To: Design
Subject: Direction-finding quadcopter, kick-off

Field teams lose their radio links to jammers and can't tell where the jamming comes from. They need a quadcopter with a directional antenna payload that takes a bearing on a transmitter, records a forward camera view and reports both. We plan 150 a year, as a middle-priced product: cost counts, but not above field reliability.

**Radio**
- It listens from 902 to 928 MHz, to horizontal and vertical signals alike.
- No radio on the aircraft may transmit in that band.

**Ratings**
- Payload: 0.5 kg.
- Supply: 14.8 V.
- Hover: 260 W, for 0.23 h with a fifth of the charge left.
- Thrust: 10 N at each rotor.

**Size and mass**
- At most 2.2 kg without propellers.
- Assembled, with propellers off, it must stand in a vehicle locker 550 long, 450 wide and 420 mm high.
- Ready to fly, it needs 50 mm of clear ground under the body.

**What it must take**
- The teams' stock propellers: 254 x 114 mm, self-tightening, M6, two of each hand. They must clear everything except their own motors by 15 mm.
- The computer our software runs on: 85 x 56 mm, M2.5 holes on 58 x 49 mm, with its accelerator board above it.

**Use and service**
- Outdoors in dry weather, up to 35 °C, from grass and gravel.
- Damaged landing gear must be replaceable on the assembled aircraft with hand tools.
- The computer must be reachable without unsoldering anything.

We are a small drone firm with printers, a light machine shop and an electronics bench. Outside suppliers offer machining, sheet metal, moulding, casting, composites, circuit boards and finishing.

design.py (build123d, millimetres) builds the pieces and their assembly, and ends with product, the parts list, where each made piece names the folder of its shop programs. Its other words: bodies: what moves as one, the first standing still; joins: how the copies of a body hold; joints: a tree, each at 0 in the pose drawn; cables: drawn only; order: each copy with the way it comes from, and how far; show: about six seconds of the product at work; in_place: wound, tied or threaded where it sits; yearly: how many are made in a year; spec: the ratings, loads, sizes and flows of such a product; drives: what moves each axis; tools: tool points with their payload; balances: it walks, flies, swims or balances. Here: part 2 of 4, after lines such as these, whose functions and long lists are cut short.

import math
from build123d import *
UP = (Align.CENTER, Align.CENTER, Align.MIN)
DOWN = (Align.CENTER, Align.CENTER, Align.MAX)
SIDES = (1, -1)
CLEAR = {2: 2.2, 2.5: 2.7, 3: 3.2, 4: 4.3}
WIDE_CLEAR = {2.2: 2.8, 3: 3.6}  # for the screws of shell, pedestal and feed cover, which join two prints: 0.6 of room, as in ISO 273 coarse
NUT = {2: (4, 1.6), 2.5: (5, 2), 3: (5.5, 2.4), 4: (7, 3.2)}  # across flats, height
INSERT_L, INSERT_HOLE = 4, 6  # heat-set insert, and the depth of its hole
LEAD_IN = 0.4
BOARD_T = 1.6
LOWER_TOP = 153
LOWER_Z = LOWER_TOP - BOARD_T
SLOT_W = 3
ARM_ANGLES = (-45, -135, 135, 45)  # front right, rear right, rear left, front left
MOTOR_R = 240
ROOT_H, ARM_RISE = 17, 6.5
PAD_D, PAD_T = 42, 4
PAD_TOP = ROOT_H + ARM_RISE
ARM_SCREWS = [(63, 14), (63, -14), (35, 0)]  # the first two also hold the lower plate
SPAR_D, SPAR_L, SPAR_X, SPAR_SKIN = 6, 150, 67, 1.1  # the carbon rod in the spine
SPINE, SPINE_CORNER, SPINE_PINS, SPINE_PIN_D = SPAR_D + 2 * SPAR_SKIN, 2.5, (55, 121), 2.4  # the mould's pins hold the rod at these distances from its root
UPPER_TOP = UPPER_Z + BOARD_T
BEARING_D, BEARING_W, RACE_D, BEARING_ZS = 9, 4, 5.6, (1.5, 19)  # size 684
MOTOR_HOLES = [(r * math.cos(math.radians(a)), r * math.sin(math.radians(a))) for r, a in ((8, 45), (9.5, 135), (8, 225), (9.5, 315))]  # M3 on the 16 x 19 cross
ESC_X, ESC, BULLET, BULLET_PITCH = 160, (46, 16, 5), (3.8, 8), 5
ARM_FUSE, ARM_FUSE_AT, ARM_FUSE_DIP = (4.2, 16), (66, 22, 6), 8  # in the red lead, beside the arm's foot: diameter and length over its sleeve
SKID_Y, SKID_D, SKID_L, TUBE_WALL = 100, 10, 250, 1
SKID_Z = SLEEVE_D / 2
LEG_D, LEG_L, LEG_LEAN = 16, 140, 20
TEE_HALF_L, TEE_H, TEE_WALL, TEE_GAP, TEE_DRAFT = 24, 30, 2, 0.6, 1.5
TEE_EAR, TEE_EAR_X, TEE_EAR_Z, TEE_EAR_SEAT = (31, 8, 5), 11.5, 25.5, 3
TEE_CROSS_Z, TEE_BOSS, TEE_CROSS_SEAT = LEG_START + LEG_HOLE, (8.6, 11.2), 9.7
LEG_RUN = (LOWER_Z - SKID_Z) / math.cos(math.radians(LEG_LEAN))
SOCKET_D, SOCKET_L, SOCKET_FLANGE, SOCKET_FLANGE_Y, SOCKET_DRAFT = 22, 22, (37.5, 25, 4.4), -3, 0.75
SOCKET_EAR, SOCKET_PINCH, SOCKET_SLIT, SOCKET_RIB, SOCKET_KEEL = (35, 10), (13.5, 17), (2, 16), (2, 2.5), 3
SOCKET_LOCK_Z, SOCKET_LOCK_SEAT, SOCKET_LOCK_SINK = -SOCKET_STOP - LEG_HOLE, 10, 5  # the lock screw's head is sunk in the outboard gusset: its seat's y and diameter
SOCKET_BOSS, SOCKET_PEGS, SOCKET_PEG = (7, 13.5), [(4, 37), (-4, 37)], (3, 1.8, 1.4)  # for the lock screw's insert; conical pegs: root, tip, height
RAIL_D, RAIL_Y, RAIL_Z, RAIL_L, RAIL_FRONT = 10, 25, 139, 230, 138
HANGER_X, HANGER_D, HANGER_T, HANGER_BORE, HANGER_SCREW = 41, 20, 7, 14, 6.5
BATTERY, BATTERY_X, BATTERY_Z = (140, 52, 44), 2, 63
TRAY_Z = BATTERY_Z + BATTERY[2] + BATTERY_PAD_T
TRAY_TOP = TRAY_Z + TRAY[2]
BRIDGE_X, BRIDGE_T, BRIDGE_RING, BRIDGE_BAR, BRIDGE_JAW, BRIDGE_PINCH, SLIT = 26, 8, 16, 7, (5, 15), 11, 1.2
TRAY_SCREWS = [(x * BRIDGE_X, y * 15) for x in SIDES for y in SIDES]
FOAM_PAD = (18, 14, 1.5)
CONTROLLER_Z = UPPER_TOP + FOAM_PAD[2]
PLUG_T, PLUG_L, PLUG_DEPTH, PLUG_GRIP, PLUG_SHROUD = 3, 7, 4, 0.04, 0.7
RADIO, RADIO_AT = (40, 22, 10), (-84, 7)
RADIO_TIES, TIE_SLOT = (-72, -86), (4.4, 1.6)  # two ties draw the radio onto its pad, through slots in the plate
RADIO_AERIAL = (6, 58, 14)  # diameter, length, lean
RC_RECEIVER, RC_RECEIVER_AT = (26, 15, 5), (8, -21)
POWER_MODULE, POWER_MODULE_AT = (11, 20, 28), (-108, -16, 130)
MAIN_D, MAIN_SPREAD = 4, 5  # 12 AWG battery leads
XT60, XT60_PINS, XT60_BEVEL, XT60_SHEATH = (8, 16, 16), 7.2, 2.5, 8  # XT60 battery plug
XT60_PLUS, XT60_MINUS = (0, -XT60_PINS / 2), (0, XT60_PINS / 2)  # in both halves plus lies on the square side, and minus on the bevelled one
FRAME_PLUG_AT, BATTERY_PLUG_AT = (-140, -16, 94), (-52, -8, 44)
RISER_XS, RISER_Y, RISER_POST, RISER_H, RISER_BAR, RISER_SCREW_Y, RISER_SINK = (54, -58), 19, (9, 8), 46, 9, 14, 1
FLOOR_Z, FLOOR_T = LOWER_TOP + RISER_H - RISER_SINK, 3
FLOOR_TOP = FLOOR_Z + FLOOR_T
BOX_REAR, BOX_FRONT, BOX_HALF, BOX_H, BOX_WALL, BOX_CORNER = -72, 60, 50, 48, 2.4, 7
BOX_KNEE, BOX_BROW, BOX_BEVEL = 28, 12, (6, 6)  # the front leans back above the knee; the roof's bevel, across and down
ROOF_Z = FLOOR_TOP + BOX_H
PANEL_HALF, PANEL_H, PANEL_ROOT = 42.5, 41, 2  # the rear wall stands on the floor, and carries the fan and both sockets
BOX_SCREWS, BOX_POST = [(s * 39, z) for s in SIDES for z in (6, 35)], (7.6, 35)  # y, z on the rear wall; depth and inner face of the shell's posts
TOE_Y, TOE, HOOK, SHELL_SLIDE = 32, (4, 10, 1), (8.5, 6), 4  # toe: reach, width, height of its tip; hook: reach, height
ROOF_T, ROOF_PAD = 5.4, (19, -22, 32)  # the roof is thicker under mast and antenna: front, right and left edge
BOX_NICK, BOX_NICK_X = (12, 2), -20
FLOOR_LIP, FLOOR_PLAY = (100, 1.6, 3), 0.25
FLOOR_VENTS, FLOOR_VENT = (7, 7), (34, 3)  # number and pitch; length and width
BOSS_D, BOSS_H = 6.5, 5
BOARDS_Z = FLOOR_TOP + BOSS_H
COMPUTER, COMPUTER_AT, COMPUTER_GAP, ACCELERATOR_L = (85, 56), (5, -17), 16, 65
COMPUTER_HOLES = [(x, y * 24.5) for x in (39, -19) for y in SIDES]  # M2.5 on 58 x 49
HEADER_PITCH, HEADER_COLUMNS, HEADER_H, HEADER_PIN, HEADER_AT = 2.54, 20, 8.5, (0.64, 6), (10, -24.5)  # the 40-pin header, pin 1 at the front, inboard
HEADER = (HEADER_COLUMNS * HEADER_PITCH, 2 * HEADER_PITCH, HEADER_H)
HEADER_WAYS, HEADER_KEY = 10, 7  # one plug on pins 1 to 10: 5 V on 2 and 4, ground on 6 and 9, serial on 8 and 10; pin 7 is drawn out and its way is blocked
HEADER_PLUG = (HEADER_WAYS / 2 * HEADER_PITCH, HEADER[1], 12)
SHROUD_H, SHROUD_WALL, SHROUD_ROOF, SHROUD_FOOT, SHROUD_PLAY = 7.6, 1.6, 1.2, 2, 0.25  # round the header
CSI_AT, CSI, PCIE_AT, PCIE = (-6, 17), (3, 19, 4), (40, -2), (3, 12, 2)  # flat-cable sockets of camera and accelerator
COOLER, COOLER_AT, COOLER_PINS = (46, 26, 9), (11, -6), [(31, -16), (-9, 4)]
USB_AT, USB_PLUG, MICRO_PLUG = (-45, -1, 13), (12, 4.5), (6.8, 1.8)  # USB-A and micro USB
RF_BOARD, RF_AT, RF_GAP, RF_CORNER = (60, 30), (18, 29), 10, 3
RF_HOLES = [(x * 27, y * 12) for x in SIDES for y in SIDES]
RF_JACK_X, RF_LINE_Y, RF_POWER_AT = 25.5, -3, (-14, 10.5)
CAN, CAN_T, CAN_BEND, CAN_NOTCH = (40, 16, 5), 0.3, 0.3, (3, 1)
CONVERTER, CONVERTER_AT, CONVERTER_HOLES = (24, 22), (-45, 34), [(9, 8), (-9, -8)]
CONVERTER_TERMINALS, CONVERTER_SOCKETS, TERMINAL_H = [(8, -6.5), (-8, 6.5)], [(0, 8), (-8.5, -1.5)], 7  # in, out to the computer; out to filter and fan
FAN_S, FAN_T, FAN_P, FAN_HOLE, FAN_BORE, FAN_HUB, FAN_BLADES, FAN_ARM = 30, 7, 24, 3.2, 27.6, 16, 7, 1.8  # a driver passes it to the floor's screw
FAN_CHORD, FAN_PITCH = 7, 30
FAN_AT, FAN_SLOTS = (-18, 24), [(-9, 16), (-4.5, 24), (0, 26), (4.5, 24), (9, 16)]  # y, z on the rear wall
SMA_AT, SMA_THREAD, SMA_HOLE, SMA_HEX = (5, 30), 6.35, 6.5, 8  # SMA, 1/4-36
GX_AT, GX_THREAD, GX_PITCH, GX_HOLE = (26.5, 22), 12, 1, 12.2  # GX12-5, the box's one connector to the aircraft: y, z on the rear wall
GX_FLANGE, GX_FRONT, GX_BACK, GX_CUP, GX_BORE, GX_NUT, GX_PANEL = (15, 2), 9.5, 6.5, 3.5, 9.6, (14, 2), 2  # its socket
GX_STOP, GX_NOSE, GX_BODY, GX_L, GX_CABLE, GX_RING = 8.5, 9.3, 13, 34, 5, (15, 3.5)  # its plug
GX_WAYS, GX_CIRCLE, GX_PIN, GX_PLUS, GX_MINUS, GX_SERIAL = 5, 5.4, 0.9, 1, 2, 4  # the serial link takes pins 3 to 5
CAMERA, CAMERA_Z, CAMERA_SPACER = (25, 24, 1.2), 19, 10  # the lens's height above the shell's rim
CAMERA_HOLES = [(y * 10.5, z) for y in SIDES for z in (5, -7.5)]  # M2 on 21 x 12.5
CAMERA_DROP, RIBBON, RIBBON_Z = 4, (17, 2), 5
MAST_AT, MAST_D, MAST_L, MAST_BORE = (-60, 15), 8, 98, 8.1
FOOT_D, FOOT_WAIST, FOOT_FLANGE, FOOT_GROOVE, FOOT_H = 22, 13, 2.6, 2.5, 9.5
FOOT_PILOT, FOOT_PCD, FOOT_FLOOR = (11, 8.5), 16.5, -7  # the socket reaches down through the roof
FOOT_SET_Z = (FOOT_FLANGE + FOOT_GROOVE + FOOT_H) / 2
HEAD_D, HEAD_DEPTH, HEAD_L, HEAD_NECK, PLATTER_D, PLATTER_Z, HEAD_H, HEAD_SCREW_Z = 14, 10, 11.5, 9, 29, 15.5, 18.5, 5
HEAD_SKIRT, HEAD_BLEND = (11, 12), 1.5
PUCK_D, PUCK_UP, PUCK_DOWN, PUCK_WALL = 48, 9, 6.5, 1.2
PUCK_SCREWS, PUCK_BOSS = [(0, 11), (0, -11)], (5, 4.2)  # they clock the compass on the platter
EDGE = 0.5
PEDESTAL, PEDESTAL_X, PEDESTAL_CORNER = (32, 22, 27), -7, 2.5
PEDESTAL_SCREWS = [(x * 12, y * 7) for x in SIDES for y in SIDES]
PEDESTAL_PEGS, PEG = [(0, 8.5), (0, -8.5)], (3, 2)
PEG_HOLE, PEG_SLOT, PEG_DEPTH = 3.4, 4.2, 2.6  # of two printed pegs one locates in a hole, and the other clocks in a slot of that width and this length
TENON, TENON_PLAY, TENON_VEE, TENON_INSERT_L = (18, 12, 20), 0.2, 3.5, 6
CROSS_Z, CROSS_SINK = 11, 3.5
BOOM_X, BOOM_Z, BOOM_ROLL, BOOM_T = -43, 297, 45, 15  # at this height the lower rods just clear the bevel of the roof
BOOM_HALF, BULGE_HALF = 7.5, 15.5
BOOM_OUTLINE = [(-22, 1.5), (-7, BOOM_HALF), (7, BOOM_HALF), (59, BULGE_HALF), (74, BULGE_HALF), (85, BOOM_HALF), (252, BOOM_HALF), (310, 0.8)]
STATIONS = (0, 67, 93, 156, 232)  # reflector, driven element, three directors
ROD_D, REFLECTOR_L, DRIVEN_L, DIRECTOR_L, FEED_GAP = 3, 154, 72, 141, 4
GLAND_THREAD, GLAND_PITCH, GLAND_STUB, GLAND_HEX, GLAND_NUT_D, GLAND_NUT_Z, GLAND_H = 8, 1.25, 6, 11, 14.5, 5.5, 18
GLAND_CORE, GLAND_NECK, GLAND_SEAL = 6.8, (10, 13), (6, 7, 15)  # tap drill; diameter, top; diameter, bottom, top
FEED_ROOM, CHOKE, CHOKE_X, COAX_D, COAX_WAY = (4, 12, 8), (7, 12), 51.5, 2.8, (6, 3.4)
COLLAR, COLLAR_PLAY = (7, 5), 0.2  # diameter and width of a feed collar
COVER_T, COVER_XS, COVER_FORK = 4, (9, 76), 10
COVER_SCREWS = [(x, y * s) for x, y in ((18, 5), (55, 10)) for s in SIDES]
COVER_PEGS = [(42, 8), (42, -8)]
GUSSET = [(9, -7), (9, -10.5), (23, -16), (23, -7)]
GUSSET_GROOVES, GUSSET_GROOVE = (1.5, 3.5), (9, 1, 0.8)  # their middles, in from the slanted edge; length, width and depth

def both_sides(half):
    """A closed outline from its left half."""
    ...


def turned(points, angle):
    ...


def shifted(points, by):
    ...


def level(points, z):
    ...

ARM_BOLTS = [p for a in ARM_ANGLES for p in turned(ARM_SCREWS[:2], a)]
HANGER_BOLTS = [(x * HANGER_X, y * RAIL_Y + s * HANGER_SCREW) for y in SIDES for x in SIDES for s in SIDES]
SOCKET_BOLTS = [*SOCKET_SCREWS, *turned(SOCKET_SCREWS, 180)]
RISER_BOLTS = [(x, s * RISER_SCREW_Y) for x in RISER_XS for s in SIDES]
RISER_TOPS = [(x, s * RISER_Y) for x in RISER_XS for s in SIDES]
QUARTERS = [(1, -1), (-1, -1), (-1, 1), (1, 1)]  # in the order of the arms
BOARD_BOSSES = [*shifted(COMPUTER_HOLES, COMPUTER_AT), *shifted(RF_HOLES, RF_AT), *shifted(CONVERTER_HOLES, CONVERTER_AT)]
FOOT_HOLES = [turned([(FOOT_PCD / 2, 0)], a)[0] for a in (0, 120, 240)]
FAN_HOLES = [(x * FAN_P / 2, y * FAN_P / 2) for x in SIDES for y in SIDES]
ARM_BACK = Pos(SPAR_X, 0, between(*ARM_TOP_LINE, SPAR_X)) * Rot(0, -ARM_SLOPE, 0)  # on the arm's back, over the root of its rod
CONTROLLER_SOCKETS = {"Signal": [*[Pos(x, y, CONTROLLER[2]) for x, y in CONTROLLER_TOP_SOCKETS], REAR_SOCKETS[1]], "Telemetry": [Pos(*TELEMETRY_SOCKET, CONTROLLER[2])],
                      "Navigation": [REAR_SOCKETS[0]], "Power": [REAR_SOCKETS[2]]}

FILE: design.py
def make_power_module():
    """It hangs in the battery leads, which are soldered to its two ends."""
    with BuildPart() as module:
        Box(*POWER_MODULE)
        fillet(module.edges(), 2.5)
    return module.part


def make_radio_aerial():
    """A stub aerial on its right-angle SMA plug; origin at the radio's rear end."""
    d, length, lean = RADIO_AERIAL
    with BuildPart() as aerial:
        with BuildSketch(Plane.YZ):
            RegularPolygon(SMA_HEX / 2, 6, major_radius=False)
        extrude(amount=-6)
        Cylinder(SMA_THREAD / 2, 4, rotation=(0, -90, 0), align=UP, mode=Mode.SUBTRACT)
        with Locations((-9, 0, 0)):
            Box(8, d + 1, d + 1)
        with Locations(Location((-9, 0, 0), (0, lean, 0))):
            Cylinder(d / 2, length, align=DOWN)
        fillet(aerial.edges().filter_by(GeomType.CIRCLE).sort_by(Axis.Z)[0], 1.5)
    return aerial.part


def make_receiver_aerial():
    with BuildPart() as aerial:
        Cylinder(3.5, 2, align=UP)
        Cylinder(2.8, 20, align=UP)
        fillet(aerial.edges().group_by(Axis.Z)[-1], 1)
        Cylinder(4 / 2, 6, align=DOWN)
    return aerial.part


def make_xt60(shrouded):
    """The leads enter at z = 0; two bevelled corners key it."""
    w, h, length = XT60
    with BuildPart() as plug:
        with BuildSketch() as section:
            Rectangle(w, h)
            chamfer(section.vertices().group_by(Axis.Y)[-1], XT60_BEVEL)
        extrude(amount=length if shrouded else length / 2)
        with BuildSketch(Plane.XY.offset(length / 2)) as nose:
            Rectangle(w - 1.6, h - 1.6)
            chamfer(nose.vertices().group_by(Axis.Y)[-1], 2)
        extrude(amount=length / 2, mode=Mode.SUBTRACT if shrouded else Mode.ADD)
        with Locations(*level([XT60_PLUS, XT60_MINUS], length / 2)):
            Cylinder(3.5 / 2, length / 2 - shrouded, align=UP, mode=Mode.ADD if shrouded else Mode.SUBTRACT)
    return plug.part


def make_xt60_sheath():
    """It clips on behind the plug, over the solder cups."""
    with BuildPart() as sheath:
        with BuildSketch() as section:
            Rectangle(*XT60[:2])
            chamfer(section.vertices().group_by(Axis.Y)[-1], XT60_BEVEL)
        extrude(amount=-XT60_SHEATH)
        chamfer(sheath.edges().group_by(Axis.Z)[0], 1)
        with Locations(XT60_PLUS, XT60_MINUS):
            Hole(MAIN_D / 2 + 0.1)
    return sheath.part


def make_puck_shell(up):
    """The lid or the base of the navigation puck; z = 0 is their seam."""
    with BuildPart() as shell:
        with BuildSketch(Plane.XZ):
            Ellipse(PUCK_D / 2, PUCK_UP)
            with Locations((0, -PUCK_DOWN)):
                Rectangle(PUCK_D, PUCK_D, align=(Align.MIN, Align.MIN), mode=Mode.INTERSECT)
            with BuildSketch(mode=Mode.SUBTRACT):
                Ellipse(PUCK_D / 2 - 1.5 * PUCK_WALL, PUCK_UP - PUCK_WALL)
                with Locations((0, PUCK_WALL - PUCK_DOWN)):
                    Rectangle(PUCK_D, PUCK_D, align=(Align.MIN, Align.MIN), mode=Mode.INTERSECT)
            Rectangle(PUCK_D, PUCK_D, align=(Align.MIN, Align.MIN if up else Align.MAX), mode=Mode.INTERSECT)
        revolve()
        with Locations(Location((-PUCK_D / 2, 0, 0), (0, 90, 0))):
            Cylinder(2, 8, mode=Mode.SUBTRACT)  # the cable's way out
        with Locations(Rot(0, 0, -55) * Pos(PUCK_D / 2, 0, 0)):
            Box(1.6, 2.5, 8, mode=Mode.SUBTRACT)  # status window
        if up:
            with Locations((0, 0, PUCK_UP)):
                Cylinder(3, 1.2, mode=Mode.SUBTRACT)  # arming button
            with BuildSketch(Plane.XY.offset(0.6 * PUCK_UP)):
                with Locations(Rot(0, 0, -55) * Pos(0.37 * PUCK_D, 0)):
                    SlotOverall(6, 1.4, rotation=90)  # the buzzer's slot
                with Locations((0.37 * PUCK_D, 0)):
                    RegularPolygon(1.8, 3)  # the recess that points forward
            extrude(amount=PUCK_UP, mode=Mode.SUBTRACT)
        else:
            with Locations(*level(PUCK_SCREWS, -PUCK_DOWN)):
                Cylinder(PUCK_BOSS[0] / 2, PUCK_BOSS[1], align=UP)
                Cylinder(2 / 2, PUCK_BOSS[1], align=UP, mode=Mode.SUBTRACT)
    return shell.part


def make_puck_board():
    with BuildPart() as board:
        with Locations((0, 0, PUCK_WALL - PUCK_DOWN)):
            Box(22, 16, 3, align=UP)  # receiver and compass under their shield
            with Locations((0, 0, 3)):
                Cylinder(19, BOARD_T, align=UP)
                Box(22, 22, BOARD_T + 4, align=UP)  # ceramic patch
    return board.part


def make_mast_foot():
    r, collar = FOOT_D / 2, FOOT_FLANGE + FOOT_GROOVE
    with BuildPart() as foot:
        with BuildSketch(Plane.XZ) as profile:
            Polygon((0, -FOOT_PILOT[1]), (FOOT_PILOT[0] / 2, -FOOT_PILOT[1]), (FOOT_PILOT[0] / 2, 0), (r, 0), (r, FOOT_FLANGE), (FOOT_WAIST / 2, FOOT_FLANGE), (FOOT_WAIST / 2, collar),
                    (r, collar), (r, FOOT_H), (0, FOOT_H), align=None)
            chamfer([v for v in profile.vertices() if (v.X, v.Y) in ((FOOT_PILOT[0] / 2, -FOOT_PILOT[1]), (r, 0), (r, FOOT_H))], EDGE)
        revolve()
        with Locations((0, 0, FOOT_H)):
            CounterSinkHole(MAST_BORE / 2, MAST_BORE / 2 + EDGE, FOOT_H - FOOT_FLOOR, 90)
        with Locations(*FOOT_HOLES):
            Cylinder(2.5 / 2, FOOT_FLANGE, align=UP, mode=Mode.SUBTRACT)
        with Locations(Location((0, 0, FOOT_SET_Z), (0, -90, 0))):
            Cylinder(2.5 / 2, r, align=UP, mode=Mode.SUBTRACT)
    return foot.part


def make_mast_head():
    """z = 0 is the underside of its collar."""
    skirt, low = HEAD_SKIRT[0] / 2, -HEAD_SKIRT[1]
    with BuildPart() as head:
        with BuildSketch(Plane.XZ) as profile:
            Polygon((0, low), (skirt, low), (skirt, 0), (HEAD_D / 2, 0), (HEAD_D / 2, HEAD_L), (HEAD_NECK / 2, HEAD_L), (HEAD_NECK / 2, PLATTER_Z), (PLATTER_D / 2, PLATTER_Z),
                    (PLATTER_D / 2, HEAD_H), (0, HEAD_H), align=None)
            chamfer([v for v in profile.vertices() if (v.X, v.Y) in ((skirt, low), (HEAD_D / 2, 0), (PLATTER_D / 2, PLATTER_Z), (PLATTER_D / 2, HEAD_H))], EDGE)
            fillet([v for v in profile.vertices() if v.X == HEAD_NECK / 2], HEAD_BLEND)
        revolve()
        with Locations(Pos(0, 0, low) * Rot(180, 0, 0)):
            CounterSinkHole(MAST_BORE / 2, MAST_BORE / 2 + EDGE, HEAD_DEPTH - low, 90)
        with Locations(Location((0, 0, HEAD_SCREW_Z), (0, -90, 0))):
            Cylinder(2.5 / 2, HEAD_D / 2, align=UP, mode=Mode.SUBTRACT)
        with Locations(*PUCK_SCREWS):
            Hole(CLEAR[2] / 2)
    return head.part


# ---------------------------------------------------------------- receiver box

def make_riser():
    """It is screwed to the lower plate before the wiring, and the leads are laid in through its open top."""
    half = RISER_Y + RISER_POST[1] / 2
    with BuildPart() as riser:
        with BuildSketch(Plane.YZ):
            Rectangle(2 * half, RISER_H, align=(Align.CENTER, Align.MIN))
            with Locations((0, RISER_BAR)):
                RectangleRounded(2 * (half - RISER_POST[1]), 2 * RISER_H, 2, align=(Align.CENTER, Align.MIN), mode=Mode.SUBTRACT)
        extrude(amount=RISER_POST[0] / 2, both=True)
        chamfer(riser.edges().group_by(Axis.Z)[-1], LEAD_IN)
        with Locations(*[(0, s * RISER_Y, RISER_H) for s in SIDES]):
            Cylinder(4 / 2, INSERT_HOLE + 1, align=DOWN, mode=Mode.SUBTRACT)
        with Locations(*[(0, s * RISER_SCREW_Y, 0) for s in SIDES]):
            Cylinder(4 / 2, INSERT_HOLE, align=UP, mode=Mode.SUBTRACT)
    return riser.part


def box_body(wall=0):
    """The box's outside, or with a wall the room within it."""
    across, down = BOX_BEVEL
    brow, ease = BOX_FRONT - BOX_BROW, 0.4 * wall
    rows = [(0, BOX_REAR + wall, BOX_FRONT - wall, BOX_HALF - wall, BOX_CORNER - wall), (BOX_KNEE - ease, BOX_REAR + wall, BOX_FRONT - wall, BOX_HALF - wall, BOX_CORNER - wall),
            (BOX_H - down - ease, BOX_REAR + wall, brow - wall, BOX_HALF - wall, BOX_CORNER - wall),
            (BOX_H - wall, BOX_REAR + across + ease * 1.5, brow - across - ease * 1.5, BOX_HALF - across - ease * 1.5, BOX_CORNER - across - ease)]
    with BuildPart() as body:
        for z, rear, front, half, corner in rows:
            with BuildSketch(Plane.XY.offset(z)):
                with Locations(((rear + front) / 2, 0)):
                    RectangleRounded(front - rear, 2 * half, corner)
        loft(ruled=True)
    return body.part


def peg_seats(pegs):
    """A hole for the left peg, and for the right one a slot that points at it and takes up the scatter of their distance."""
    with BuildSketch() as seats:
        with Locations(pegs[0]):
            Circle(PEG_HOLE / 2)
        with Locations(pegs[1]):
            SlotOverall(PEG_SLOT, PEG_HOLE, rotation=90)
    return seats.sketch


def make_box_shell():
    """No lead passes through it but the camera's ribbon, which unplugs outside. It comes down a little ahead of its place and slides back, which wedges its toes under the floor's hooks; four screws draw it against the rear wall."""
    outside, room, seats = box_body(), box_body(BOX_WALL), peg_seats(shifted(PEDESTAL_PEGS, (PEDESTAL_X, 0)))
    rear, wall = Plane((BOX_REAR, 0, 0), (0, 1, 0), (1, 0, 0)), BOX_FRONT - BOX_WALL
    front = Plane((BOX_FRONT, 0, 0), (0, 1, 0), (1, 0, 0))
    with BuildPart() as inside:
        add(room)
        with Locations((BOX_REAR, ROOF_PAD[1], BOX_H - ROOF_T)):
            Box(ROOF_PAD[0] - BOX_REAR, ROOF_PAD[2] - ROOF_PAD[1], ROOF_T, align=Align.MIN, mode=Mode.SUBTRACT)
        with Locations(*[(BOX_REAR, s * (BOX_POST[1] + BOX_HALF) / 2) for s in SIDES]):
            Box(BOX_WALL + BOX_POST[0], BOX_HALF - BOX_POST[1], BOX_H, align=(Align.MIN, Align.CENTER, Align.MIN), mode=Mode.SUBTRACT)
    with BuildPart() as shell:
        add(outside)
        add(inside.part, mode=Mode.SUBTRACT)
        with BuildSketch(*[Plane.XZ.offset(s * TOE_Y) for s in SIDES]):
            Polygon((wall - TOE[0], 0), (wall, 0), (wall, TOE[0] + TOE[2]), (wall - TOE[0], TOE[2]), align=None)
        extrude(amount=TOE[1] / 2, both=True)
        with BuildSketch(rear):
            Rectangle(2 * (PANEL_HALF + FLOOR_PLAY), 2 * (PANEL_H + FLOOR_PLAY))
        extrude(amount=BOX_WALL, mode=Mode.SUBTRACT)
        with BuildSketch(rear):
            with Locations(*BOX_SCREWS):
                Circle(4 / 2)
        extrude(amount=BOX_WALL + BOX_POST[0], mode=Mode.SUBTRACT)
        with BuildSketch(Plane.XY.offset(BOX_H)):
            add(seats)
            for places, d in ((shifted(PEDESTAL_SCREWS, (PEDESTAL_X, 0)), WIDE_CLEAR[3]), (shifted(FOOT_HOLES, MAST_AT), CLEAR[2.5]), ([MAST_AT], FOOT_PILOT[0] + 0.4)):
                with Locations(*places):
                    Circle(d / 2)
        extrude(amount=-ROOF_T, mode=Mode.SUBTRACT)
        with BuildSketch(front):
            with Locations(*shifted(CAMERA_HOLES, (0, CAMERA_Z))):
                Circle(CLEAR[2] / 2)
            with Locations((0, 0)):
                Rectangle(RIBBON[0], 2 * RIBBON_Z + RIBBON[1])  # the camera's ribbon comes out under this notch, and is plugged in outside
        extrude(amount=-BOX_WALL, mode=Mode.SUBTRACT)
        edge_x, edge_y = BOX_FRONT - BOX_BROW - BOX_BEVEL[0], BOX_HALF - BOX_BEVEL[0]
        with Locations(*[Location((BOX_NICK_X, s * edge_y, BOX_H), (-s * 45, 0, 0)) for s in SIDES], Pos(edge_x, 0, BOX_H) * Rot(0, 0, -90) * Rot(-45, 0, 0)):
            Box(BOX_NICK[0], 3 * BOX_NICK[1], BOX_NICK[1] / 2, mode=Mode.SUBTRACT)  # nicks in the roof's edges
    return shell.part


def make_box_floor():
    """Everything that is wired stands on it, or on its rear wall. No lead leaves it: supply and serial link come in by a socket in that wall."""
    middle, toe = (BOX_FRONT + BOX_REAR) / 2, BOX_FRONT - BOX_WALL - TOE[0]
    rear = Plane((BOX_REAR, 0, FLOOR_T), (0, 1, 0), (1, 0, 0))
    with BuildPart() as floor:
        with BuildSketch():
            with Locations((middle, 0)):
                RectangleRounded(BOX_FRONT - BOX_REAR, 2 * BOX_HALF, BOX_CORNER)
        extrude(amount=FLOOR_T)
        chamfer(floor.edges().group_by(Axis.Z)[0], 1)
        with Locations(*[(middle, s * (BOX_HALF - BOX_WALL - FLOOR_PLAY - FLOOR_LIP[1] / 2), FLOOR_T) for s in SIDES]):
            Box(*FLOOR_LIP, align=UP)  # lips that locate the shell
        chamfer(floor.edges().group_by(Axis.Z)[-1], LEAD_IN)
        with BuildSketch(rear):  # the rear wall, with the fan's outlet and the sockets' holes
            Rectangle(2 * PANEL_HALF, PANEL_H, align=(Align.CENTER, Align.MIN))
            with Locations(SMA_AT):
                Circle(SMA_HOLE / 2, mode=Mode.SUBTRACT)
            with Locations(GX_AT):
                Circle(GX_HOLE / 2 + 0.1, mode=Mode.SUBTRACT)  # a printed hole comes out small
            with Locations(*shifted(FAN_HOLES, FAN_AT)):
                Circle(CLEAR[3] / 2, mode=Mode.SUBTRACT)
            with Locations(*BOX_SCREWS):
                Circle(WIDE_CLEAR[3] / 2, mode=Mode.SUBTRACT)
            for y, length in FAN_SLOTS:
                with Locations((FAN_AT[0] + y, FAN_AT[1])):
                    SlotOverall(length, SLOT_W, rotation=90, mode=Mode.SUBTRACT)
        extrude(amount=BOX_WALL)
        with BuildSketch(Plane.XZ):
            with Locations((BOX_REAR + BOX_WALL, FLOOR_T)):
                Polygon((0, 0), (PANEL_ROOT, 0), (0, PANEL_ROOT), align=None)
        extrude(amount=BOX_POST[1] - 1, both=True)
        with BuildSketch(*[Plane.XZ.offset(s * TOE_Y) for s in SIDES]):  # hooks
            with Locations((toe, FLOOR_T)):
                nose = SHELL_SLIDE - 1
                Polygon((TOE[0] - HOOK[0], 0), (-FLOOR_PLAY, 0), (-FLOOR_PLAY, TOE[2] - FLOOR_PLAY), (nose, TOE[2] + nose), (nose, HOOK[1]), (TOE[0] - HOOK[0], HOOK[1]), align=None)
        extrude(amount=TOE[1] / 2, both=True)
        with Locations(*level(BOARD_BOSSES, FLOOR_T)):
            Cylinder(BOSS_D / 2, BOSS_H, align=UP)
        with Locations(*level(BOARD_BOSSES, FLOOR_T + BOSS_H)):
            Cylinder(3.5 / 2, INSERT_HOLE, align=DOWN, mode=Mode.SUBTRACT)
        with Locations(*RISER_TOPS):
            Box(RISER_POST[0] + 0.4, RISER_POST[1] + 0.4, RISER_SINK, align=UP, mode=Mode.SUBTRACT)
            Box(CLEAR[3], RISER_POST[1] + 0.4, RISER_SINK + 0.2, align=UP, mode=Mode.SUBTRACT)  # two steps, so that the printer bridges round the hole
            Box(CLEAR[3], CLEAR[3], RISER_SINK + 0.4, align=UP, mode=Mode.SUBTRACT)
        with BuildSketch():
            with Locations(*RISER_TOPS):
                Circle(CLEAR[3] / 2)
            with Locations(shifted([COOLER_AT], COMPUTER_AT)[0]):
                with GridLocations(FLOOR_VENTS[1], 0, FLOOR_VENTS[0], 1):
                    SlotOverall(*FLOOR_VENT, rotation=90)
        extrude(amount=FLOOR_T, mode=Mode.SUBTRACT)
    return floor.part


def make_computer():
    """An 85 x 56 single-board computer, its ports to the rear."""
    with BuildPart() as board:
        with BuildSketch():
            RectangleRounded(*COMPUTER, 3)
            with Locations(*COMPUTER_HOLES):
                Circle(CLEAR[2.5] / 2, mode=Mode.SUBTRACT)
            with Locations(*COOLER_PINS):
                Circle(1.5, mode=Mode.SUBTRACT)
        extrude(amount=BOARD_T)
        parts = [((USB_AT[0] + 8.5, USB_AT[1]), (17, 14.5, 16)), ((USB_AT[0] + 8.5, -19), (17, 14.5, 16)), ((USB_AT[0] + 10.5, 18), (21, 16, 13.5)),  # USB, network
                 (HEADER_AT, HEADER), (COOLER_AT, (17, 17, 2.4)), (CSI_AT, CSI), (PCIE_AT, PCIE), ((30, 25), (9, 7, 3.2)), ((17, 25), (7, 7, 3)), ((4, 25), (7, 7, 3))]  # header, processor, flat cables, side sockets
        for (x, y), size in parts:
            with Locations((x, y, BOARD_T)):
                Box(*size, align=UP)
        with Locations(*[(USB_AT[0], y, z) for y in (USB_AT[1], -19) for z in (USB_AT[2], USB_AT[2] - 8)]):
            Box(18, *USB_PLUG, mode=Mode.SUBTRACT)
    return board.part


def make_computer_cooler():
    """Finned plate and blower on two push pins."""
    seat = BOARD_T + 2.4
    with BuildPart() as cooler:
        with Locations((*COOLER_AT, seat)):
            Box(*COOLER[:2], 1.5, align=UP)
            with Locations((-7, 0)):
                Cylinder(13, COOLER[2], align=UP)
            with Locations((15, 1.5)):
                with GridLocations(0, 3.5, 1, 6):
                    Box(14, 1.2, COOLER[2], align=UP)
        with Locations((COOLER_AT[0] - 7, COOLER_AT[1], seat + COOLER[2])):
            Cylinder(9, 5, align=DOWN, mode=Mode.SUBTRACT)
        with Locations(*COOLER_PINS):
            Cylinder(1.5, seat + 0.5, align=UP)
            Cone(1.2, 2.1, 2, align=DOWN)  # barbs
            with Locations((0, 0, seat - 0.5)):
                Box(1.3, 5, seat + 2, align=DOWN, mode=Mode.SUBTRACT)
    return cooler.part


def header_pin(number):
    """Where a pin of the header stands on the computer."""
    return HEADER_AT[0] + ((HEADER_COLUMNS - 1) / 2 - (number - 1) // 2) * HEADER_PITCH, HEADER_AT[1] + (number % 2 - 0.5) * HEADER_PITCH


def make_accelerator():
    """The add-on board with its heat sink, stacking header, PCIe socket and the slot for the camera's ribbon."""
    with BuildPart() as board:
        with BuildSketch():
            with Locations((HEADER_AT[0], 0)):
                RectangleRounded(ACCELERATOR_L, COMPUTER[1], 3)
            with Locations(*COMPUTER_HOLES):
                Circle(CLEAR[2.5] / 2, mode=Mode.SUBTRACT)
            with Locations(CSI_AT):
                SlotOverall(RIBBON[0] + 1, RIBBON[1], rotation=90, mode=Mode.SUBTRACT)
        extrude(amount=BOARD_T)
        with Locations(HEADER_AT):
            Box(*HEADER[:2], COMPUTER_GAP - HEADER_H, align=DOWN)
        with Locations(*level([header_pin(n) for n in range(1, 2 * HEADER_COLUMNS + 1) if n != HEADER_KEY], BOARD_T)):
            Box(HEADER_PIN[0], HEADER_PIN[0], HEADER_PIN[1], align=UP)
        with Locations((*PCIE_AT, BOARD_T)):
            Box(*PCIE, align=UP)
        with Locations((HEADER_AT[0], -3, BOARD_T)):
            Box(20, 20, 3, align=UP)
            with GridLocations(0, 3.6, 1, 6):
                Box(20, 1.2, 8, align=UP)
    return board.part


def make_header_plug():
    """It carries the supply and the serial link. The shroud lets it onto pins 1 to 10 only, and its blocked way only one way round."""
    way = HEADER_PIN[0] - PLUG_GRIP
    with BuildPart() as plug:
        with Locations((header_pin(HEADER_WAYS // 2)[0], HEADER_AT[1])):
            Box(*HEADER_PLUG, align=UP)
        with Locations(*[header_pin(n) for n in range(1, HEADER_WAYS + 1) if n != HEADER_KEY]):
            Box(way, way, HEADER_PIN[1] + 0.5, align=UP, mode=Mode.SUBTRACT)
    return plug.part

def make_header_shroud():
    """It walls in both rows of the header, higher than their pins, and roofs all but pins 1 to 10. Origin: the header's middle."""
    length, width = HEADER[0] + 2 * SHROUD_PLAY, HEADER[1] + 2 * SHROUD_PLAY
    outside, mouth = width + 2 * SHROUD_WALL, HEADER_PLUG[0] + 2 * SHROUD_PLAY
    with BuildPart() as shroud:
        with BuildSketch():
            RectangleRounded(ACCELERATOR_L, outside, 3)
        extrude(amount=SHROUD_FOOT)
        Box(length, outside, SHROUD_H, align=UP)
        Box(length, width, SHROUD_H - SHROUD_ROOF, align=UP, mode=Mode.SUBTRACT)
        with Locations((length / 2, 0)):
            Box(mouth, width, SHROUD_H, align=(Align.MAX, Align.CENTER, Align.MIN), mode=Mode.SUBTRACT)
        chamfer(shroud.edges().group_by(Axis.Z)[-1].filter_by(lambda e: abs(e.center().Y) < outside / 2 - 0.1 and 0 < e.center().X < length / 2 - 0.1), LEAD_IN)
        with Locations(*[(x - HEADER_AT[0], 0) for x, y in COMPUTER_HOLES[1::2]]):
            Hole(CLEAR[2.5] / 2)
    return shroud.part


def make_radio_board():
    """The software-defined receiver."""
    with BuildPart() as board:
        with BuildSketch():
            RectangleRounded(*RF_BOARD, RF_CORNER)
            with Locations(*RF_HOLES):
                Circle(CLEAR[2.5] / 2, mode=Mode.SUBTRACT)
        extrude(amount=BOARD_T)
        with Locations((3, 0, BOARD_T)):
            Box(36, 24, 4, align=UP)  # tuner and converter under their shield
        with Locations((RF_JACK_X, RF_LINE_Y, BOARD_T)):
            Cylinder(1.3, 2.4, align=UP)
        with Locations((3 - RF_BOARD[0] / 2, 0, BOARD_T)):
            Box(7, 8, 3, align=UP)
        with Locations((-RF_BOARD[0] / 2, 0, BOARD_T + 1.5)):
            Box(10, *MICRO_PLUG, mode=Mode.SUBTRACT)
    return board.part


def make_usb_plug(tongue, grip):
    """z = 0 is the socket's mouth."""
    with BuildPart() as plug:
        Box(*grip, align=UP)
        fillet(plug.edges().filter_by(Axis.Z), 1.5)
        Box(*tongue, align=DOWN)
    return plug.part


def filter_board_outline():
    with BuildSketch() as board:
        RectangleRounded(*RF_BOARD, RF_CORNER)
    return board.sketch


def make_filter_board():
    """ESD diode, SAW filter, amplifier, second SAW filter and attenuator ahead of the receiver, for 902 to 928 MHz."""
    outline = filter_board_outline()
    with BuildPart() as board:
        extrude(outline, amount=BOARD_T)
        with Locations(*RF_HOLES):
            Hole(CLEAR[2.5] / 2)
    return board.part


def make_shield_can():
    """A lid with four folded walls."""
    length, width, high = CAN
    outer = CAN_BEND + CAN_T
    with BuildPart() as can:
        for plane, across, along in ((Plane.XZ, length, width), (Plane.YZ, width, length)):
            with BuildSketch(plane):
                RectangleRounded(across, 2 * high, outer)
                RectangleRounded(across - 2 * CAN_T, 2 * (high - CAN_T), CAN_BEND, mode=Mode.SUBTRACT)
                Rectangle(across, high, align=(Align.CENTER, Align.MAX), mode=Mode.SUBTRACT)
            extrude(amount=along / 2 - outer - CAN_T, both=True)
        Box(length, CAN_NOTCH[0], CAN_NOTCH[1], align=UP, mode=Mode.SUBTRACT)
    return can.part


def make_converter():
    with BuildPart() as board:
        with BuildSketch():
            RectangleRounded(*CONVERTER, 1)
            with Locations(*CONVERTER_HOLES):
                Circle(CLEAR[2.5] / 2, mode=Mode.SUBTRACT)
        extrude(amount=BOARD_T)
        with Locations((0, 0, BOARD_T)):
            Box(9, 9, 5, align=UP)  # coil
            with Locations(*CONVERTER_TERMINALS):
                Box(6, 7, TERMINAL_H, align=UP)
            with Locations(*CONVERTER_SOCKETS):
                Box(5, 5, TERMINAL_H, align=UP)
    return board.part


def make_fan_frame():
    with BuildPart() as frame:
        with BuildSketch():
            RectangleRounded(FAN_S, FAN_S, 2.5)
            Circle(FAN_BORE / 2, mode=Mode.SUBTRACT)
            with Locations(*FAN_HOLES):
                Circle(FAN_HOLE / 2, mode=Mode.SUBTRACT)
        extrude(amount=FAN_T)
        Cylinder(FAN_HUB / 2, FAN_ARM, align=UP)
        with PolarLocations((FAN_BORE + FAN_HUB) / 4, 3, -90):
            Box((FAN_BORE - FAN_HUB) / 2 + 1.6, 3, FAN_ARM, align=UP)
        Cylinder(2.5, FAN_T - 2.5, align=UP)  # bearing tube
    return frame.part


def make_fan_rotor():
    low, high = FAN_ARM + 0.4, FAN_T - 0.5
    with BuildPart() as rotor:
        with Locations((0, 0, (low + high) / 2)):
            for k in range(FAN_BLADES):
                with Locations(Rot(0, 0, 360 / FAN_BLADES * k) * Pos((FAN_BORE + FAN_HUB) / 4 - 0.8, 0, 0) * Rot(FAN_PITCH, 0, 0)):
                    Box((FAN_BORE - FAN_HUB) / 2 - 0.2, FAN_CHORD, 0.8)
            Cylinder(FAN_HUB / 2, high - low)
        Cylinder(2.55, FAN_T - 2.4, align=UP, mode=Mode.SUBTRACT)
    return rotor.part


def make_hexagon(across, bore, length):
    with BuildPart() as nut:
        with BuildSketch():
            RegularPolygon(across / 2, 6, major_radius=False, rotation=30)
            Circle(bore / 2, mode=Mode.SUBTRACT)
        extrude(amount=length)
    return nut.part


def make_coax_socket():
    """SMA bulkhead socket: its hexagon bears on the wall's inside, at z = 0."""
    with BuildPart() as socket:
        with BuildSketch():
            RegularPolygon(SMA_HEX / 2, 6, major_radius=False)
        extrude(amount=-2)
        Cylinder(1.5, 6, align=DOWN)
        Cylinder(SMA_THREAD / 2, 10, align=UP)
    return socket.part


def make_coax_plug():
    """Right-angle SMA plug; z = 0 is the socket's end, and the cable leaves along y."""
    with BuildPart() as plug:
        with BuildSketch(Plane.XY.offset(-4)):
            RegularPolygon(SMA_HEX / 2, 6, major_radius=False)
        extrude(amount=6)
        Cylinder(SMA_THREAD / 2, 4, align=DOWN, mode=Mode.SUBTRACT)
        with Locations((0, 0, 5)):
            Box(6, 6, 6)
            Cylinder(2.2, 10, rotation=(-90, 0, 0), align=UP)
    return plug.part


def gx_pin(number):
    """Where a pin of the GX12 lies, in socket and plug alike; their key is at +y."""
    return turned([(0, GX_CIRCLE / 2)], (number - 0.5) * 360 / GX_WAYS)[0]


GX_PINS = [gx_pin(n + 1) for n in range(GX_WAYS)]


def make_gx_socket():
    """GX12 panel socket: its flange bears on the wall's inside, at z = 0."""
    with BuildPart() as socket:
        Cylinder(GX_THREAD / 2, GX_FRONT, align=UP)
        chamfer(socket.edges().group_by(Axis.Z)[-1], 0.4)
        Cylinder(GX_THREAD / 2, GX_BACK, align=DOWN)
        Cylinder(GX_FLANGE[0] / 2, GX_FLANGE[1], align=DOWN)
        Hole(GX_BORE / 2)
        with Locations((0, GX_BORE / 2)):
            Box(2.2, 1.2, GX_FRONT, align=UP, mode=Mode.SUBTRACT)  # keyway
    return socket.part


def make_gx_socket_insert():
    with BuildPart() as insert:
        with Locations((0, 0, -GX_BACK)):
            Cylinder(GX_BORE / 2 - 0.03, GX_BACK + GX_FRONT - GX_STOP, align=UP)
        with Locations(*GX_PINS):
            Hole(GX_PIN / 2 + 0.03)
    return insert.part


def make_gx_pins():
    with BuildPart() as pins:
        with Locations(*level(GX_PINS, -GX_BACK - GX_CUP)):
            Cylinder(GX_PIN / 2, GX_CUP + GX_BACK + GX_FRONT - 2, align=UP)
            chamfer(pins.edges().group_by(Axis.Z)[-1], 0.2 * GX_PIN)
            Cylinder(0.32 * GX_PIN, GX_CUP - 0.5, align=UP, mode=Mode.SUBTRACT)  # solder cups
    return pins.part


def make_gx_nut():
    with BuildPart() as nut:
        with BuildSketch(Plane.XY.offset(GX_PANEL)):
            RegularPolygon(GX_NUT[0] / 2, 6, major_radius=False)
            Circle(GX_THREAD / 2 + 0.04, mode=Mode.SUBTRACT)
        extrude(amount=GX_NUT[1])
    return nut.part


def make_gx_plug():
    """GX12 cable plug."""
    back, clamp_z, screw_x = GX_STOP + 3.7, GX_L - 3.5, GX_BODY / 2 - 1.6
    with BuildPart() as plug:
        Cylinder(GX_NOSE / 2, back, align=UP)
        with Locations((0, 0, GX_STOP + 0.2)):
            Cylinder(GX_NOSE / 2 + 0.7, 1.3, align=UP)  # the collar that the ring draws home
        with Locations((0, GX_NOSE / 2 - 0.2)):
            Box(1.8, 0.9, GX_STOP, align=UP)  # key
        with BuildSketch(Plane.XZ):
            Polygon((0, back), (GX_BODY / 2, back), (GX_BODY / 2, GX_L - 11), (GX_CABLE / 2 + 2, GX_L - 8), (GX_CABLE / 2 + 2, GX_L), (0, GX_L), align=None)
        revolve()
        with Locations((0, 0, clamp_z)):  # the cable clamp: two ears, drawn together by two screws
            Box(GX_BODY, 5, 5)
            Box(GX_BODY + 1, 1.2, 8, mode=Mode.SUBTRACT)
        with Locations(*[Location((s * screw_x, -2.5, clamp_z), (90, 0, 0)) for s in SIDES]):
            Cylinder(1.5, 1.2, align=UP)
        with Locations(*[(s * screw_x, -3.7, clamp_z) for s in SIDES]):
            Box(3, 1.2, 0.6, mode=Mode.SUBTRACT)
        Hole(GX_CABLE / 2)
        Cylinder(GX_NOSE / 2 - 0.7, back, align=UP, mode=Mode.SUBTRACT)
    return plug.part


def make_gx_ring():
    d, front = GX_RING
    with BuildPart() as ring:
        with BuildSketch(Plane.XY.offset(front)):
            Circle(d / 2)
            with PolarLocations(d / 2, 30):
                Rectangle(0.7, 0.8, mode=Mode.SUBTRACT)  # finger ribs
        extrude(amount=GX_STOP + 3.6 - front)
        Cylinder(GX_THREAD / 2 + 0.04, GX_STOP + 1.6, align=UP, mode=Mode.SUBTRACT)
        Hole(GX_NOSE / 2 + 0.1)
    return ring.part


def make_gx_plug_insert():
    with BuildPart() as insert:
        with Locations((0, 0, 0.4)):
            Cylinder(GX_NOSE / 2 - 0.73, GX_STOP + 2, align=UP)
        with Locations(*GX_PINS):
            Hole(GX_PIN / 2 + 0.38)
    return insert.part


def make_gx_contacts():
    """They are the live side, and lie sunk in the plug's insert."""
    with BuildPart() as contacts:
        with Locations(*level(GX_PINS, 0.6)):
            Cylinder(GX_PIN / 2 + 0.35, GX_STOP + 2, align=UP)
            Cylinder(GX_PIN / 2 + 0.03, GX_STOP, align=UP, mode=Mode.SUBTRACT)
    return contacts.part


def make_camera_board():
    """z is the line of sight, y is up."""
    with BuildPart() as board:
        with BuildSketch():
            with Locations((0, -CAMERA_DROP)):
                RectangleRounded(*CAMERA[:2], 1.5)
            with Locations(*CAMERA_HOLES):
                Circle(CLEAR[2] / 2, mode=Mode.SUBTRACT)
        extrude(amount=CAMERA[2])
        with Locations((0, RIBBON_Z - CAMERA_Z)):
            Box(RIBBON[0] + 2, 3, 3, align=DOWN)  # ribbon socket
        with Locations(*[(x, -12, CAMERA[2]) for x in (-7, 0, 7)]):
            Box(4, 2.5, 1, align=UP)
    return board.part


def make_camera_lens():
    """An M12 lens in its holder."""
    with BuildPart() as lens:
        Box(14, 14, 4, align=UP)
        Cylinder(7, 9, align=UP)
        Cylinder(6, 14, align=UP)
        with Locations((0, 0, 13)):
            Cylinder(7.5, 6, align=UP)
        chamfer(lens.edges().group_by(Axis.Z)[-1], 0.6)
        with Locations((0, 0, 19)):
            Cone(4, 5.5, 2, align=DOWN, mode=Mode.SUBTRACT)
        with Locations((0, 0, 13)):
            Sphere(5.2)
    return lens.part


def make_camera_spacer():
    with BuildPart() as spacer:
        Cylinder(3.5, 1.5, align=UP)
        Cylinder(2.2, CAMERA_SPACER, align=UP)
        Hole(CLEAR[2] / 2)
    return spacer.part


# ---------------------------------------------------------------- antenna

def tenon_section(play=0):
    """The tenon's nose is a vee, which has no play in its socket."""
    x, y = TENON[0] / 2 + 2 * play, TENON[1] / 2 + play
    flank = (TENON[0] + TENON[1]) / 2 - TENON_VEE
    return both_sides([(x, flank - x), (flank - y, y), (-x, y)])


def make_pedestal():
    """One screw, from the front, draws the antenna's tenon into the vee of its socket; it is tightened to 0.25 N m."""
    length, width, high = PEDESTAL
    with BuildPart() as pedestal:
        Box(*PEDESTAL, align=UP)
        chamfer(pedestal.edges().filter_by(Axis.Z), PEDESTAL_CORNER)
        with BuildSketch(Plane.XY.offset(high)):
            Polygon(*tenon_section(TENON_PLAY), align=None)
        extrude(amount=-TENON[2] - 2 * TENON_PLAY, mode=Mode.SUBTRACT)
        chamfer(pedestal.edges().group_by(Axis.Z)[-1], LEAD_IN)
        with Locations(Location((length / 2, 0, CROSS_Z), (0, 90, 0))):
            CounterBoreHole(CLEAR[3] / 2, 3, CROSS_SINK, length)
        with Locations(*PEDESTAL_SCREWS):
            Cylinder(4 / 2, INSERT_HOLE, align=UP, mode=Mode.SUBTRACT)
        with Locations(*PEDESTAL_PEGS):
            Cylinder(PEG[0] / 2, PEG[1], align=DOWN)
        chamfer(pedestal.edges().group_by(Axis.Z)[0], 0.3)
    return pedestal.part


UPRIGHT = Pos(PEDESTAL_X - BOOM_X, 0, 0) * Rot(-BOOM_ROLL, 0, 0) * Pos(0, 0, ROOF_Z + PEDESTAL[2] - BOOM_Z)  # the pedestal's top, in the boom's frame
GLAND_SEATS = [Pos(x, 0, 0) * Rot(-s * 90, 0, 0) * Pos(0, 0, BULGE_HALF if x == STATIONS[1] else BOOM_HALF) for x in STATIONS for s in SIDES]
TENON_INSERT = UPRIGHT * Location((-TENON[0] / 2, 0, CROSS_Z - PEDESTAL[2]), (0, -90, 0))  # set from behind, so that the screw draws it into its seat


def make_feed_cover():
    """It closes the feed under the boom and carries the tenon by which the antenna plugs into the pedestal."""
    under, seats = Plane.XY.offset(-BOOM_T / 2), peg_seats(COVER_PEGS)
    with BuildPart() as cover:
        with Locations(UPRIGHT * Pos(0, -TENON[1] / 2, 0)):
            Box(PEDESTAL[0] - 2 * PEDESTAL_CORNER, (TENON[1] + PEDESTAL[1]) / 2, PEDESTAL[2], align=(Align.CENTER, Align.MIN, Align.MIN))
        with BuildSketch(Plane(UPRIGHT)):
            Polygon(*tenon_section(), align=None)
        extrude(amount=-TENON[2])
        chamfer(cover.faces().sort_by(Axis((0, 0, 0), Plane(UPRIGHT).z_dir))[0].edges(), 2 * LEAD_IN)
        split(bisect_by=under, keep=Keep.BOTTOM)
        with BuildSketch(under):
            Polygon(*both_sides(BOOM_OUTLINE), align=None)
            with Locations((COVER_XS[0], 0)):
                Rectangle(COVER_XS[1] - COVER_XS[0], 4 * BULGE_HALF, align=(Align.MIN, Align.CENTER), mode=Mode.INTERSECT)
                SlotOverall(2 * COVER_FORK, COAX_WAY[1], mode=Mode.SUBTRACT)
            with Locations(*COVER_SCREWS):
                Circle(WIDE_CLEAR[2.2] / 2, mode=Mode.SUBTRACT)
        extrude(amount=-COVER_T, dir=(0, 0, 1))
        with BuildSketch(under):  # a ribbed gusset behind the tenon's block
            Polygon(*GUSSET, align=None)
        extrude(amount=-COVER_T)
        edge = Vector(GUSSET[2]) - Vector(GUSSET[1])
        slant = Location(Vector(GUSSET[1]) + edge / 2 + under.origin, (0, 0, math.degrees(math.atan2(edge.Y, edge.X))))
        with Locations(*[slant * Pos(0, inward, 0) for inward in GUSSET_GROOVES]):
            Box(*GUSSET_GROOVE, align=DOWN, mode=Mode.SUBTRACT)
        with BuildSketch(under):
            add(seats)
        extrude(amount=-PEG_DEPTH, mode=Mode.SUBTRACT)
        with Locations(TENON_INSERT):
            CounterBoreHole(CLEAR[3] / 2, 4 / 2, TENON_INSERT_L, TENON[0])
    return cover.part


def make_boom():
    under = -BOOM_T / 2
    with BuildPart() as boom:
        with BuildSketch():
            Polygon(*both_sides(BOOM_OUTLINE), align=None)
        extrude(amount=BOOM_T / 2, both=True)
        pocket = (COLLAR[0] + 2 * COLLAR_PLAY, COLLAR[1] + 2 * COLLAR_PLAY, (BOOM_T + COLLAR[0]) / 2 + COLLAR_PLAY)
        with Locations(*[(STATIONS[1], s * (FEED_GAP + pocket[1]) / 2, under) for s in SIDES]):
            Box(*pocket, align=UP, mode=Mode.SUBTRACT)  # each collar has a pocket; the driven rods stop on the rib between the two
        with Locations((STATIONS[1] - pocket[0] / 2, 0, under)):
            Box(*FEED_ROOM, align=(Align.MAX, Align.CENTER, Align.MIN), mode=Mode.SUBTRACT)  # the coax forks here
        with Locations((CHOKE_X, 0, under)):
            Box(CHOKE[1] + 0.6, CHOKE[0] + 0.6, CHOKE[0] + 0.4, align=UP, mode=Mode.SUBTRACT)
        with Locations((COAX_WAY[0], 0, under)):
            Box(STATIONS[1] - pocket[0] / 2 - COAX_WAY[0], COAX_WAY[1], (CHOKE[0] + COAX_WAY[1]) / 2, align=(Align.MIN, Align.CENTER, Align.MIN), mode=Mode.SUBTRACT)
        with Locations(*GLAND_SEATS):
            Cylinder(GLAND_CORE / 2, BOOM_HALF + 1, align=DOWN, mode=Mode.SUBTRACT)  # printed at the core size, then tapped for the glands
        with Locations(*level(COVER_SCREWS, under)):
            Cylinder(1.8 / 2, 10, align=UP, mode=Mode.SUBTRACT)
        with Locations(*level(COVER_PEGS, under)):
            Cylinder(PEG[0] / 2, PEG[1], align=DOWN)
        chamfer(boom.edges().group_by(Axis.Z)[0], 0.3)
    return boom.part


def make_rod(length):
    with BuildPart() as rod:
        Cylinder(ROD_D / 2, length)
        chamfer(rod.edges().filter_by(GeomType.CIRCLE), EDGE)
    return rod.part


def make_gland_body():
    with BuildPart() as body:
        with BuildSketch():
            RegularPolygon(GLAND_HEX / 2, 6, major_radius=False)
        extrude(amount=GLAND_NUT_Z - 1)
        Cylinder(GLAND_HEX / 2 + 0.5, GLAND_NUT_Z, align=UP, mode=Mode.INTERSECT)
        Cylinder(GLAND_NECK[0] / 2, GLAND_NECK[1], align=UP)
        Cylinder(GLAND_THREAD / 2, GLAND_STUB, align=DOWN)
        chamfer(body.edges().group_by(Axis.Z)[0], 0.6)
        with Locations((0, 0, GLAND_NECK[1])):
            CounterBoreHole(ROD_D / 2 + 0.1, GLAND_SEAL[0] / 2, GLAND_NECK[1] - GLAND_SEAL[1])
    return body.part


def make_gland_nut():
    with BuildPart() as nut:
        with Locations((0, 0, GLAND_NUT_Z)):
            Cylinder(GLAND_NUT_D / 2, GLAND_H - GLAND_NUT_Z - 4.5, align=UP)
            with PolarLocations(GLAND_NUT_D / 2, 24):
                Box(0.6, 0.6, GLAND_H, rotation=(0, 0, 45), mode=Mode.SUBTRACT)  # finger ribs
            Cylinder(GLAND_NUT_D / 2 - 0.7, GLAND_H - GLAND_NUT_Z, align=UP)
        fillet(nut.edges().group_by(Axis.Z)[-1], 3)
        Cylinder(GLAND_NECK[0] / 2, GLAND_NECK[1] + 0.5, align=UP, mode=Mode.SUBTRACT)
        Cylinder(GLAND_SEAL[0] / 2, GLAND_SEAL[2], align=UP, mode=Mode.SUBTRACT)
        Hole(ROD_D / 2 + 0.4)
    return nut.part


def make_feed_collar():
    """One core of the coax is soldered to it on the bench."""
    with BuildPart() as collar:
        Cylinder(COLLAR[0] / 2, COLLAR[1], rotation=(90, 0, 0))
        Cylinder(ROD_D / 2 + 0.04, COLLAR[1], rotation=(90, 0, 0), mode=Mode.SUBTRACT)
        Cylinder(2 / 2, COLLAR[0], align=DOWN, mode=Mode.SUBTRACT)
    return collar.part


# ---------------------------------------------------------------- standard fasteners

def make_screw(kind, d, length):
    """ISO 4762 cap, ISO 7380 button, ISO 7045 pan and tapping screws."""
    across, high = {("cap", 2): (3.8, 2), ("cap", 2.5): (4.5, 2.5), ("cap", 3): (5.5, 3), ("button", 3): (5.7, 1.65), ("pan", 2.5): (5, 2.1), ("pan", 2.2): (4.2, 1.83)}[kind, d]
    with BuildPart() as screw:
        Cylinder(across / 2, high, align=UP)
        fillet(screw.edges().group_by(Axis.Z)[-1], high * {"cap": 0.1, "button": 0.8, "pan": 0.5}[kind])
        Cylinder(d / 2, length, align=DOWN)
        chamfer(screw.edges().group_by(Axis.Z)[0], 0.12 * d)
        with BuildSketch(Plane.XY.offset(high)):
            if kind == "pan":
                Rectangle(d, d / 4)
                Rectangle(d / 4, d)
            else:
                RegularPolygon(0.4 * d if kind == "cap" else d / 3, 6, major_radius=False)
        extrude(amount=-0.55 * high, mode=Mode.SUBTRACT)
    return screw.part


def make_countersunk_screw(d, length):
    """ISO 10642; z = 0 is the top of its head."""
    across = 2.24 * d
    with BuildPart() as screw:
        Cone(d / 2, across / 2, (across - d) / 2, align=DOWN)
        Cylinder(d / 2, length, align=DOWN)
        chamfer(screw.edges().group_by(Axis.Z)[0], 0.12 * d)
        with BuildSketch():
            RegularPolygon(d / 3, 6, major_radius=False)
        extrude(amount=-d / 2, mode=Mode.SUBTRACT)
    return screw.part


def make_set_screw(d, length):
    with BuildPart() as screw:
        Cylinder(d / 2, length, align=DOWN)
        chamfer(screw.edges().group_by(Axis.Z)[0], 0.12 * d)
        with BuildSketch():
            RegularPolygon(d / 4, 6, major_radius=False)
        extrude(amount=-d / 2, mode=Mode.SUBTRACT)
    return screw.part


def make_insert(d, length=INSERT_L):
    with BuildPart() as insert:
        Cylinder((d + 1) / 2, length, align=DOWN)
        Hole(d / 2)
    return insert.part


def make_standoff(length):
    with BuildPart() as standoff:
        with BuildSketch():
            RegularPolygon(2.5, 6, major_radius=False, rotation=30)
        extrude(amount=length)
        Cylinder(2.5 / 2, 6, align=DOWN)
        with Locations((0, 0, length)):
            Hole(2.5 / 2, 6)
    return standoff.part


# ---------------------------------------------------------------- where the copies stand

OVER = Rot(180, 0, 0)
ALONG_X, TO_REAR, OUT, IN = Rot(0, 90, 0), Rot(0, -90, 0), Rot(-90, 0, 0), Rot(90, 0, 0)


def above(points, z, frame=Location()):
    return [frame * Pos(x, y, z) for x, y in points]


def below(points, z, frame=Location()):
    return [frame * Pos(x, y, z) * OVER for x, y in points]


arms = [Rot(0, 0, a) * Pos(0, 0, LOWER_TOP) for a in ARM_ANGLES]
motors = [a * Pos(MOTOR_R, 0, PAD_TOP) for a in arms]
bearings = [m * Pos(0, 0, z) for m in motors for z in BEARING_ZS]
motor_screws = [p for m in motors for p in below(MOTOR_HOLES, -PAD_T, m)]
esc_on_arm = ARM_BACK * Pos(ESC_X - SPAR_X, 0, -SPINE)
escs = [a * esc_on_arm for a in arms]
arm_fuses = [a * Pos(ARM_FUSE_AT[0], sx * sy * ARM_FUSE_AT[1], ARM_FUSE_AT[2]) * Rot(0, 90 + ARM_FUSE_DIP, 0) for a, (sx, sy) in zip(arms, QUARTERS)]
arm_inserts = [p for a in arms for p in above(ARM_SCREWS, ROOT_H, a) + below(ARM_SCREWS[:2], 0, a)]
upper_screws = [p for a in arms for p in above(ARM_SCREWS, ROOT_H + BOARD_T, a)]
lower_screws = below(ARM_BOLTS, LOWER_Z)

gear_sides = [Rot(0, 0, a) for a in (0, 180)]
legs = [g * Pos(0, SKID_Y, SKID_Z) * Rot(LEG_LEAN, 0, 0) for g in gear_sides]
sockets = [leg * Pos(0, 0, LEG_RUN) for leg in legs]
tee_halves = [leg * Rot(0, 0, a) for leg in legs for a in (0, 180)]
skids = [leg * ALONG_X * Pos(0, 0, -SKID_L / 2) for leg in legs]
sleeves = [leg * way * Pos(0, 0, TEE_HALF_L + 0.5) for leg in legs for way in (ALONG_X, TO_REAR)]
skid_caps = [leg * way * Pos(0, 0, SKID_L / 2) for leg in legs for way in (ALONG_X, TO_REAR)]
tee_screws = [leg * Pos(s * TEE_EAR_X, TEE_EAR_SEAT, TEE_EAR_Z) * OUT for leg in legs for s in SIDES]
tee_cross_screws = [leg * Pos(0, TEE_CROSS_SEAT, TEE_CROSS_Z) * OUT for leg in legs]
tee_nuts = [leg * Pos(x, -seat, z) * IN for leg in legs for x, seat, z in ((TEE_EAR_X, TEE_EAR_SEAT, TEE_EAR_Z), (-TEE_EAR_X, TEE_EAR_SEAT, TEE_EAR_Z), (0, TEE_CROSS_SEAT, TEE_CROSS_Z))]
pinches = [socket * Pos(s * SOCKET_PINCH[0], 0, -SOCKET_PINCH[1]) for socket in sockets for s in SIDES]
ear_face = SOCKET_EAR[1] / 2 + (SOCKET_L - SOCKET_PINCH[1] + 1) * math.tan(math.radians(SOCKET_DRAFT))
socket_pinch_screws = [p * OUT * Pos(0, 0, ear_face) for p in pinches]
socket_nuts = [p * IN * Pos(0, 0, ear_face) for p in pinches]
lock_inserts = [socket * Pos(0, -SOCKET_BOSS[1], SOCKET_LOCK_Z) * IN for socket in sockets]
lock_screws = [socket * Pos(0, SOCKET_LOCK_SEAT, SOCKET_LOCK_Z) * OUT for socket in sockets]
socket_inserts, socket_screws = above(SOCKET_BOLTS, LOWER_Z), above(SOCKET_BOLTS, LOWER_TOP)

rails = [Pos(RAIL_FRONT - RAIL_L, s * RAIL_Y, RAIL_Z) * ALONG_X for s in SIDES]
hangers = [Pos(x * HANGER_X, y * RAIL_Y, RAIL_Z) for y in SIDES for x in SIDES]
rail_grommets = [h * ALONG_X for h in hangers]
hanger_inserts, hanger_screws = above(HANGER_BOLTS, LOWER_Z), above(HANGER_BOLTS, LOWER_TOP)
bridges = [Pos(BATTERY_X + s * BRIDGE_X, 0, RAIL_Z) for s in SIDES]
bridge_screws = [b * g * Pos(0, RAIL_Y + BRIDGE_JAW[0], -BRIDGE_PINCH) * OUT for b in bridges for g in gear_sides]
bridge_nuts = [b * g * Pos(0, RAIL_Y - BRIDGE_RING / 2 + NUT[2.5][1] + 1, -BRIDGE_PINCH) * IN for b in bridges for g in gear_sides]
bridge_inserts, tray_screws = below(TRAY_SCREWS, TRAY_TOP, Pos(BATTERY_X, 0, 0)), below(TRAY_SCREWS, TRAY_Z + 0.04, Pos(BATTERY_X, 0, 0))

controller = Pos(0, 0, CONTROLLER_Z)
controller_plugs = {kind: [controller * s for s in places] for kind, places in CONTROLLER_SOCKETS.items()}
radio = Pos(*RADIO_AT, LOWER_TOP + FOAM_PAD[2])
rc_receiver = Pos(*RC_RECEIVER_AT, LOWER_TOP + FOAM_PAD[2])
foam_pads = [*above([(x * 22, y * 11) for x, y in QUARTERS], UPPER_TOP), Pos(sum(RADIO_TIES) / 2, RADIO_AT[1], LOWER_TOP), Pos(*RC_RECEIVER_AT, LOWER_TOP)]
frame_plug = Pos(FRAME_PLUG_AT) * TO_REAR
battery_plug = Pos(BATTERY_PLUG_AT) * ALONG_X * Rot(0, 0, -90)

risers = [Pos(x, 0, LOWER_TOP) for x in RISER_XS]
riser_inserts = [p for x in RISER_XS for p in above([(x, s * RISER_Y) for s in SIDES], LOWER_TOP + RISER_H) + below([(x, s * RISER_SCREW_Y) for s in SIDES], LOWER_TOP)]
riser_screws, floor_screws = below(RISER_BOLTS, LOWER_Z), above(RISER_TOPS, FLOOR_TOP)
shell_screws = [Pos(BOX_REAR, y, FLOOR_TOP + z) * TO_REAR for y, z in BOX_SCREWS]
shell_inserts = [p * Pos(0, 0, -BOX_WALL) for p in shell_screws]
floor_inserts = above(BOARD_BOSSES, BOARDS_Z)
computer = Pos(*COMPUTER_AT, BOARDS_Z)
accelerator = computer * Pos(0, 0, BOARD_T + COMPUTER_GAP)
radio_board = Pos(*RF_AT, BOARDS_Z)
filter_board = radio_board * Pos(0, 0, BOARD_T + RF_GAP)
converter = Pos(*CONVERTER_AT, BOARDS_Z)
computer_standoffs, radio_standoffs = above(COMPUTER_HOLES, BOARD_T, computer), above(RF_HOLES, BOARD_T, radio_board)
board_screws = above(COMPUTER_HOLES[::2], BOARD_T, accelerator) + above(RF_HOLES, BOARD_T, filter_board) + above(CONVERTER_HOLES, BOARD_T, converter)
header_plug = accelerator * Pos(0, 0, BOARD_T)
shroud_screws = above(COMPUTER_HOLES[1::2], SHROUD_FOOT, header_plug)
REARWARD, FORWARD = Location(Plane((0, 0, 0), (0, -1, 0), (-1, 0, 0))), Location(Plane((0, 0, 0), (0, 1, 0), (1, 0, 0)))  # y stays up
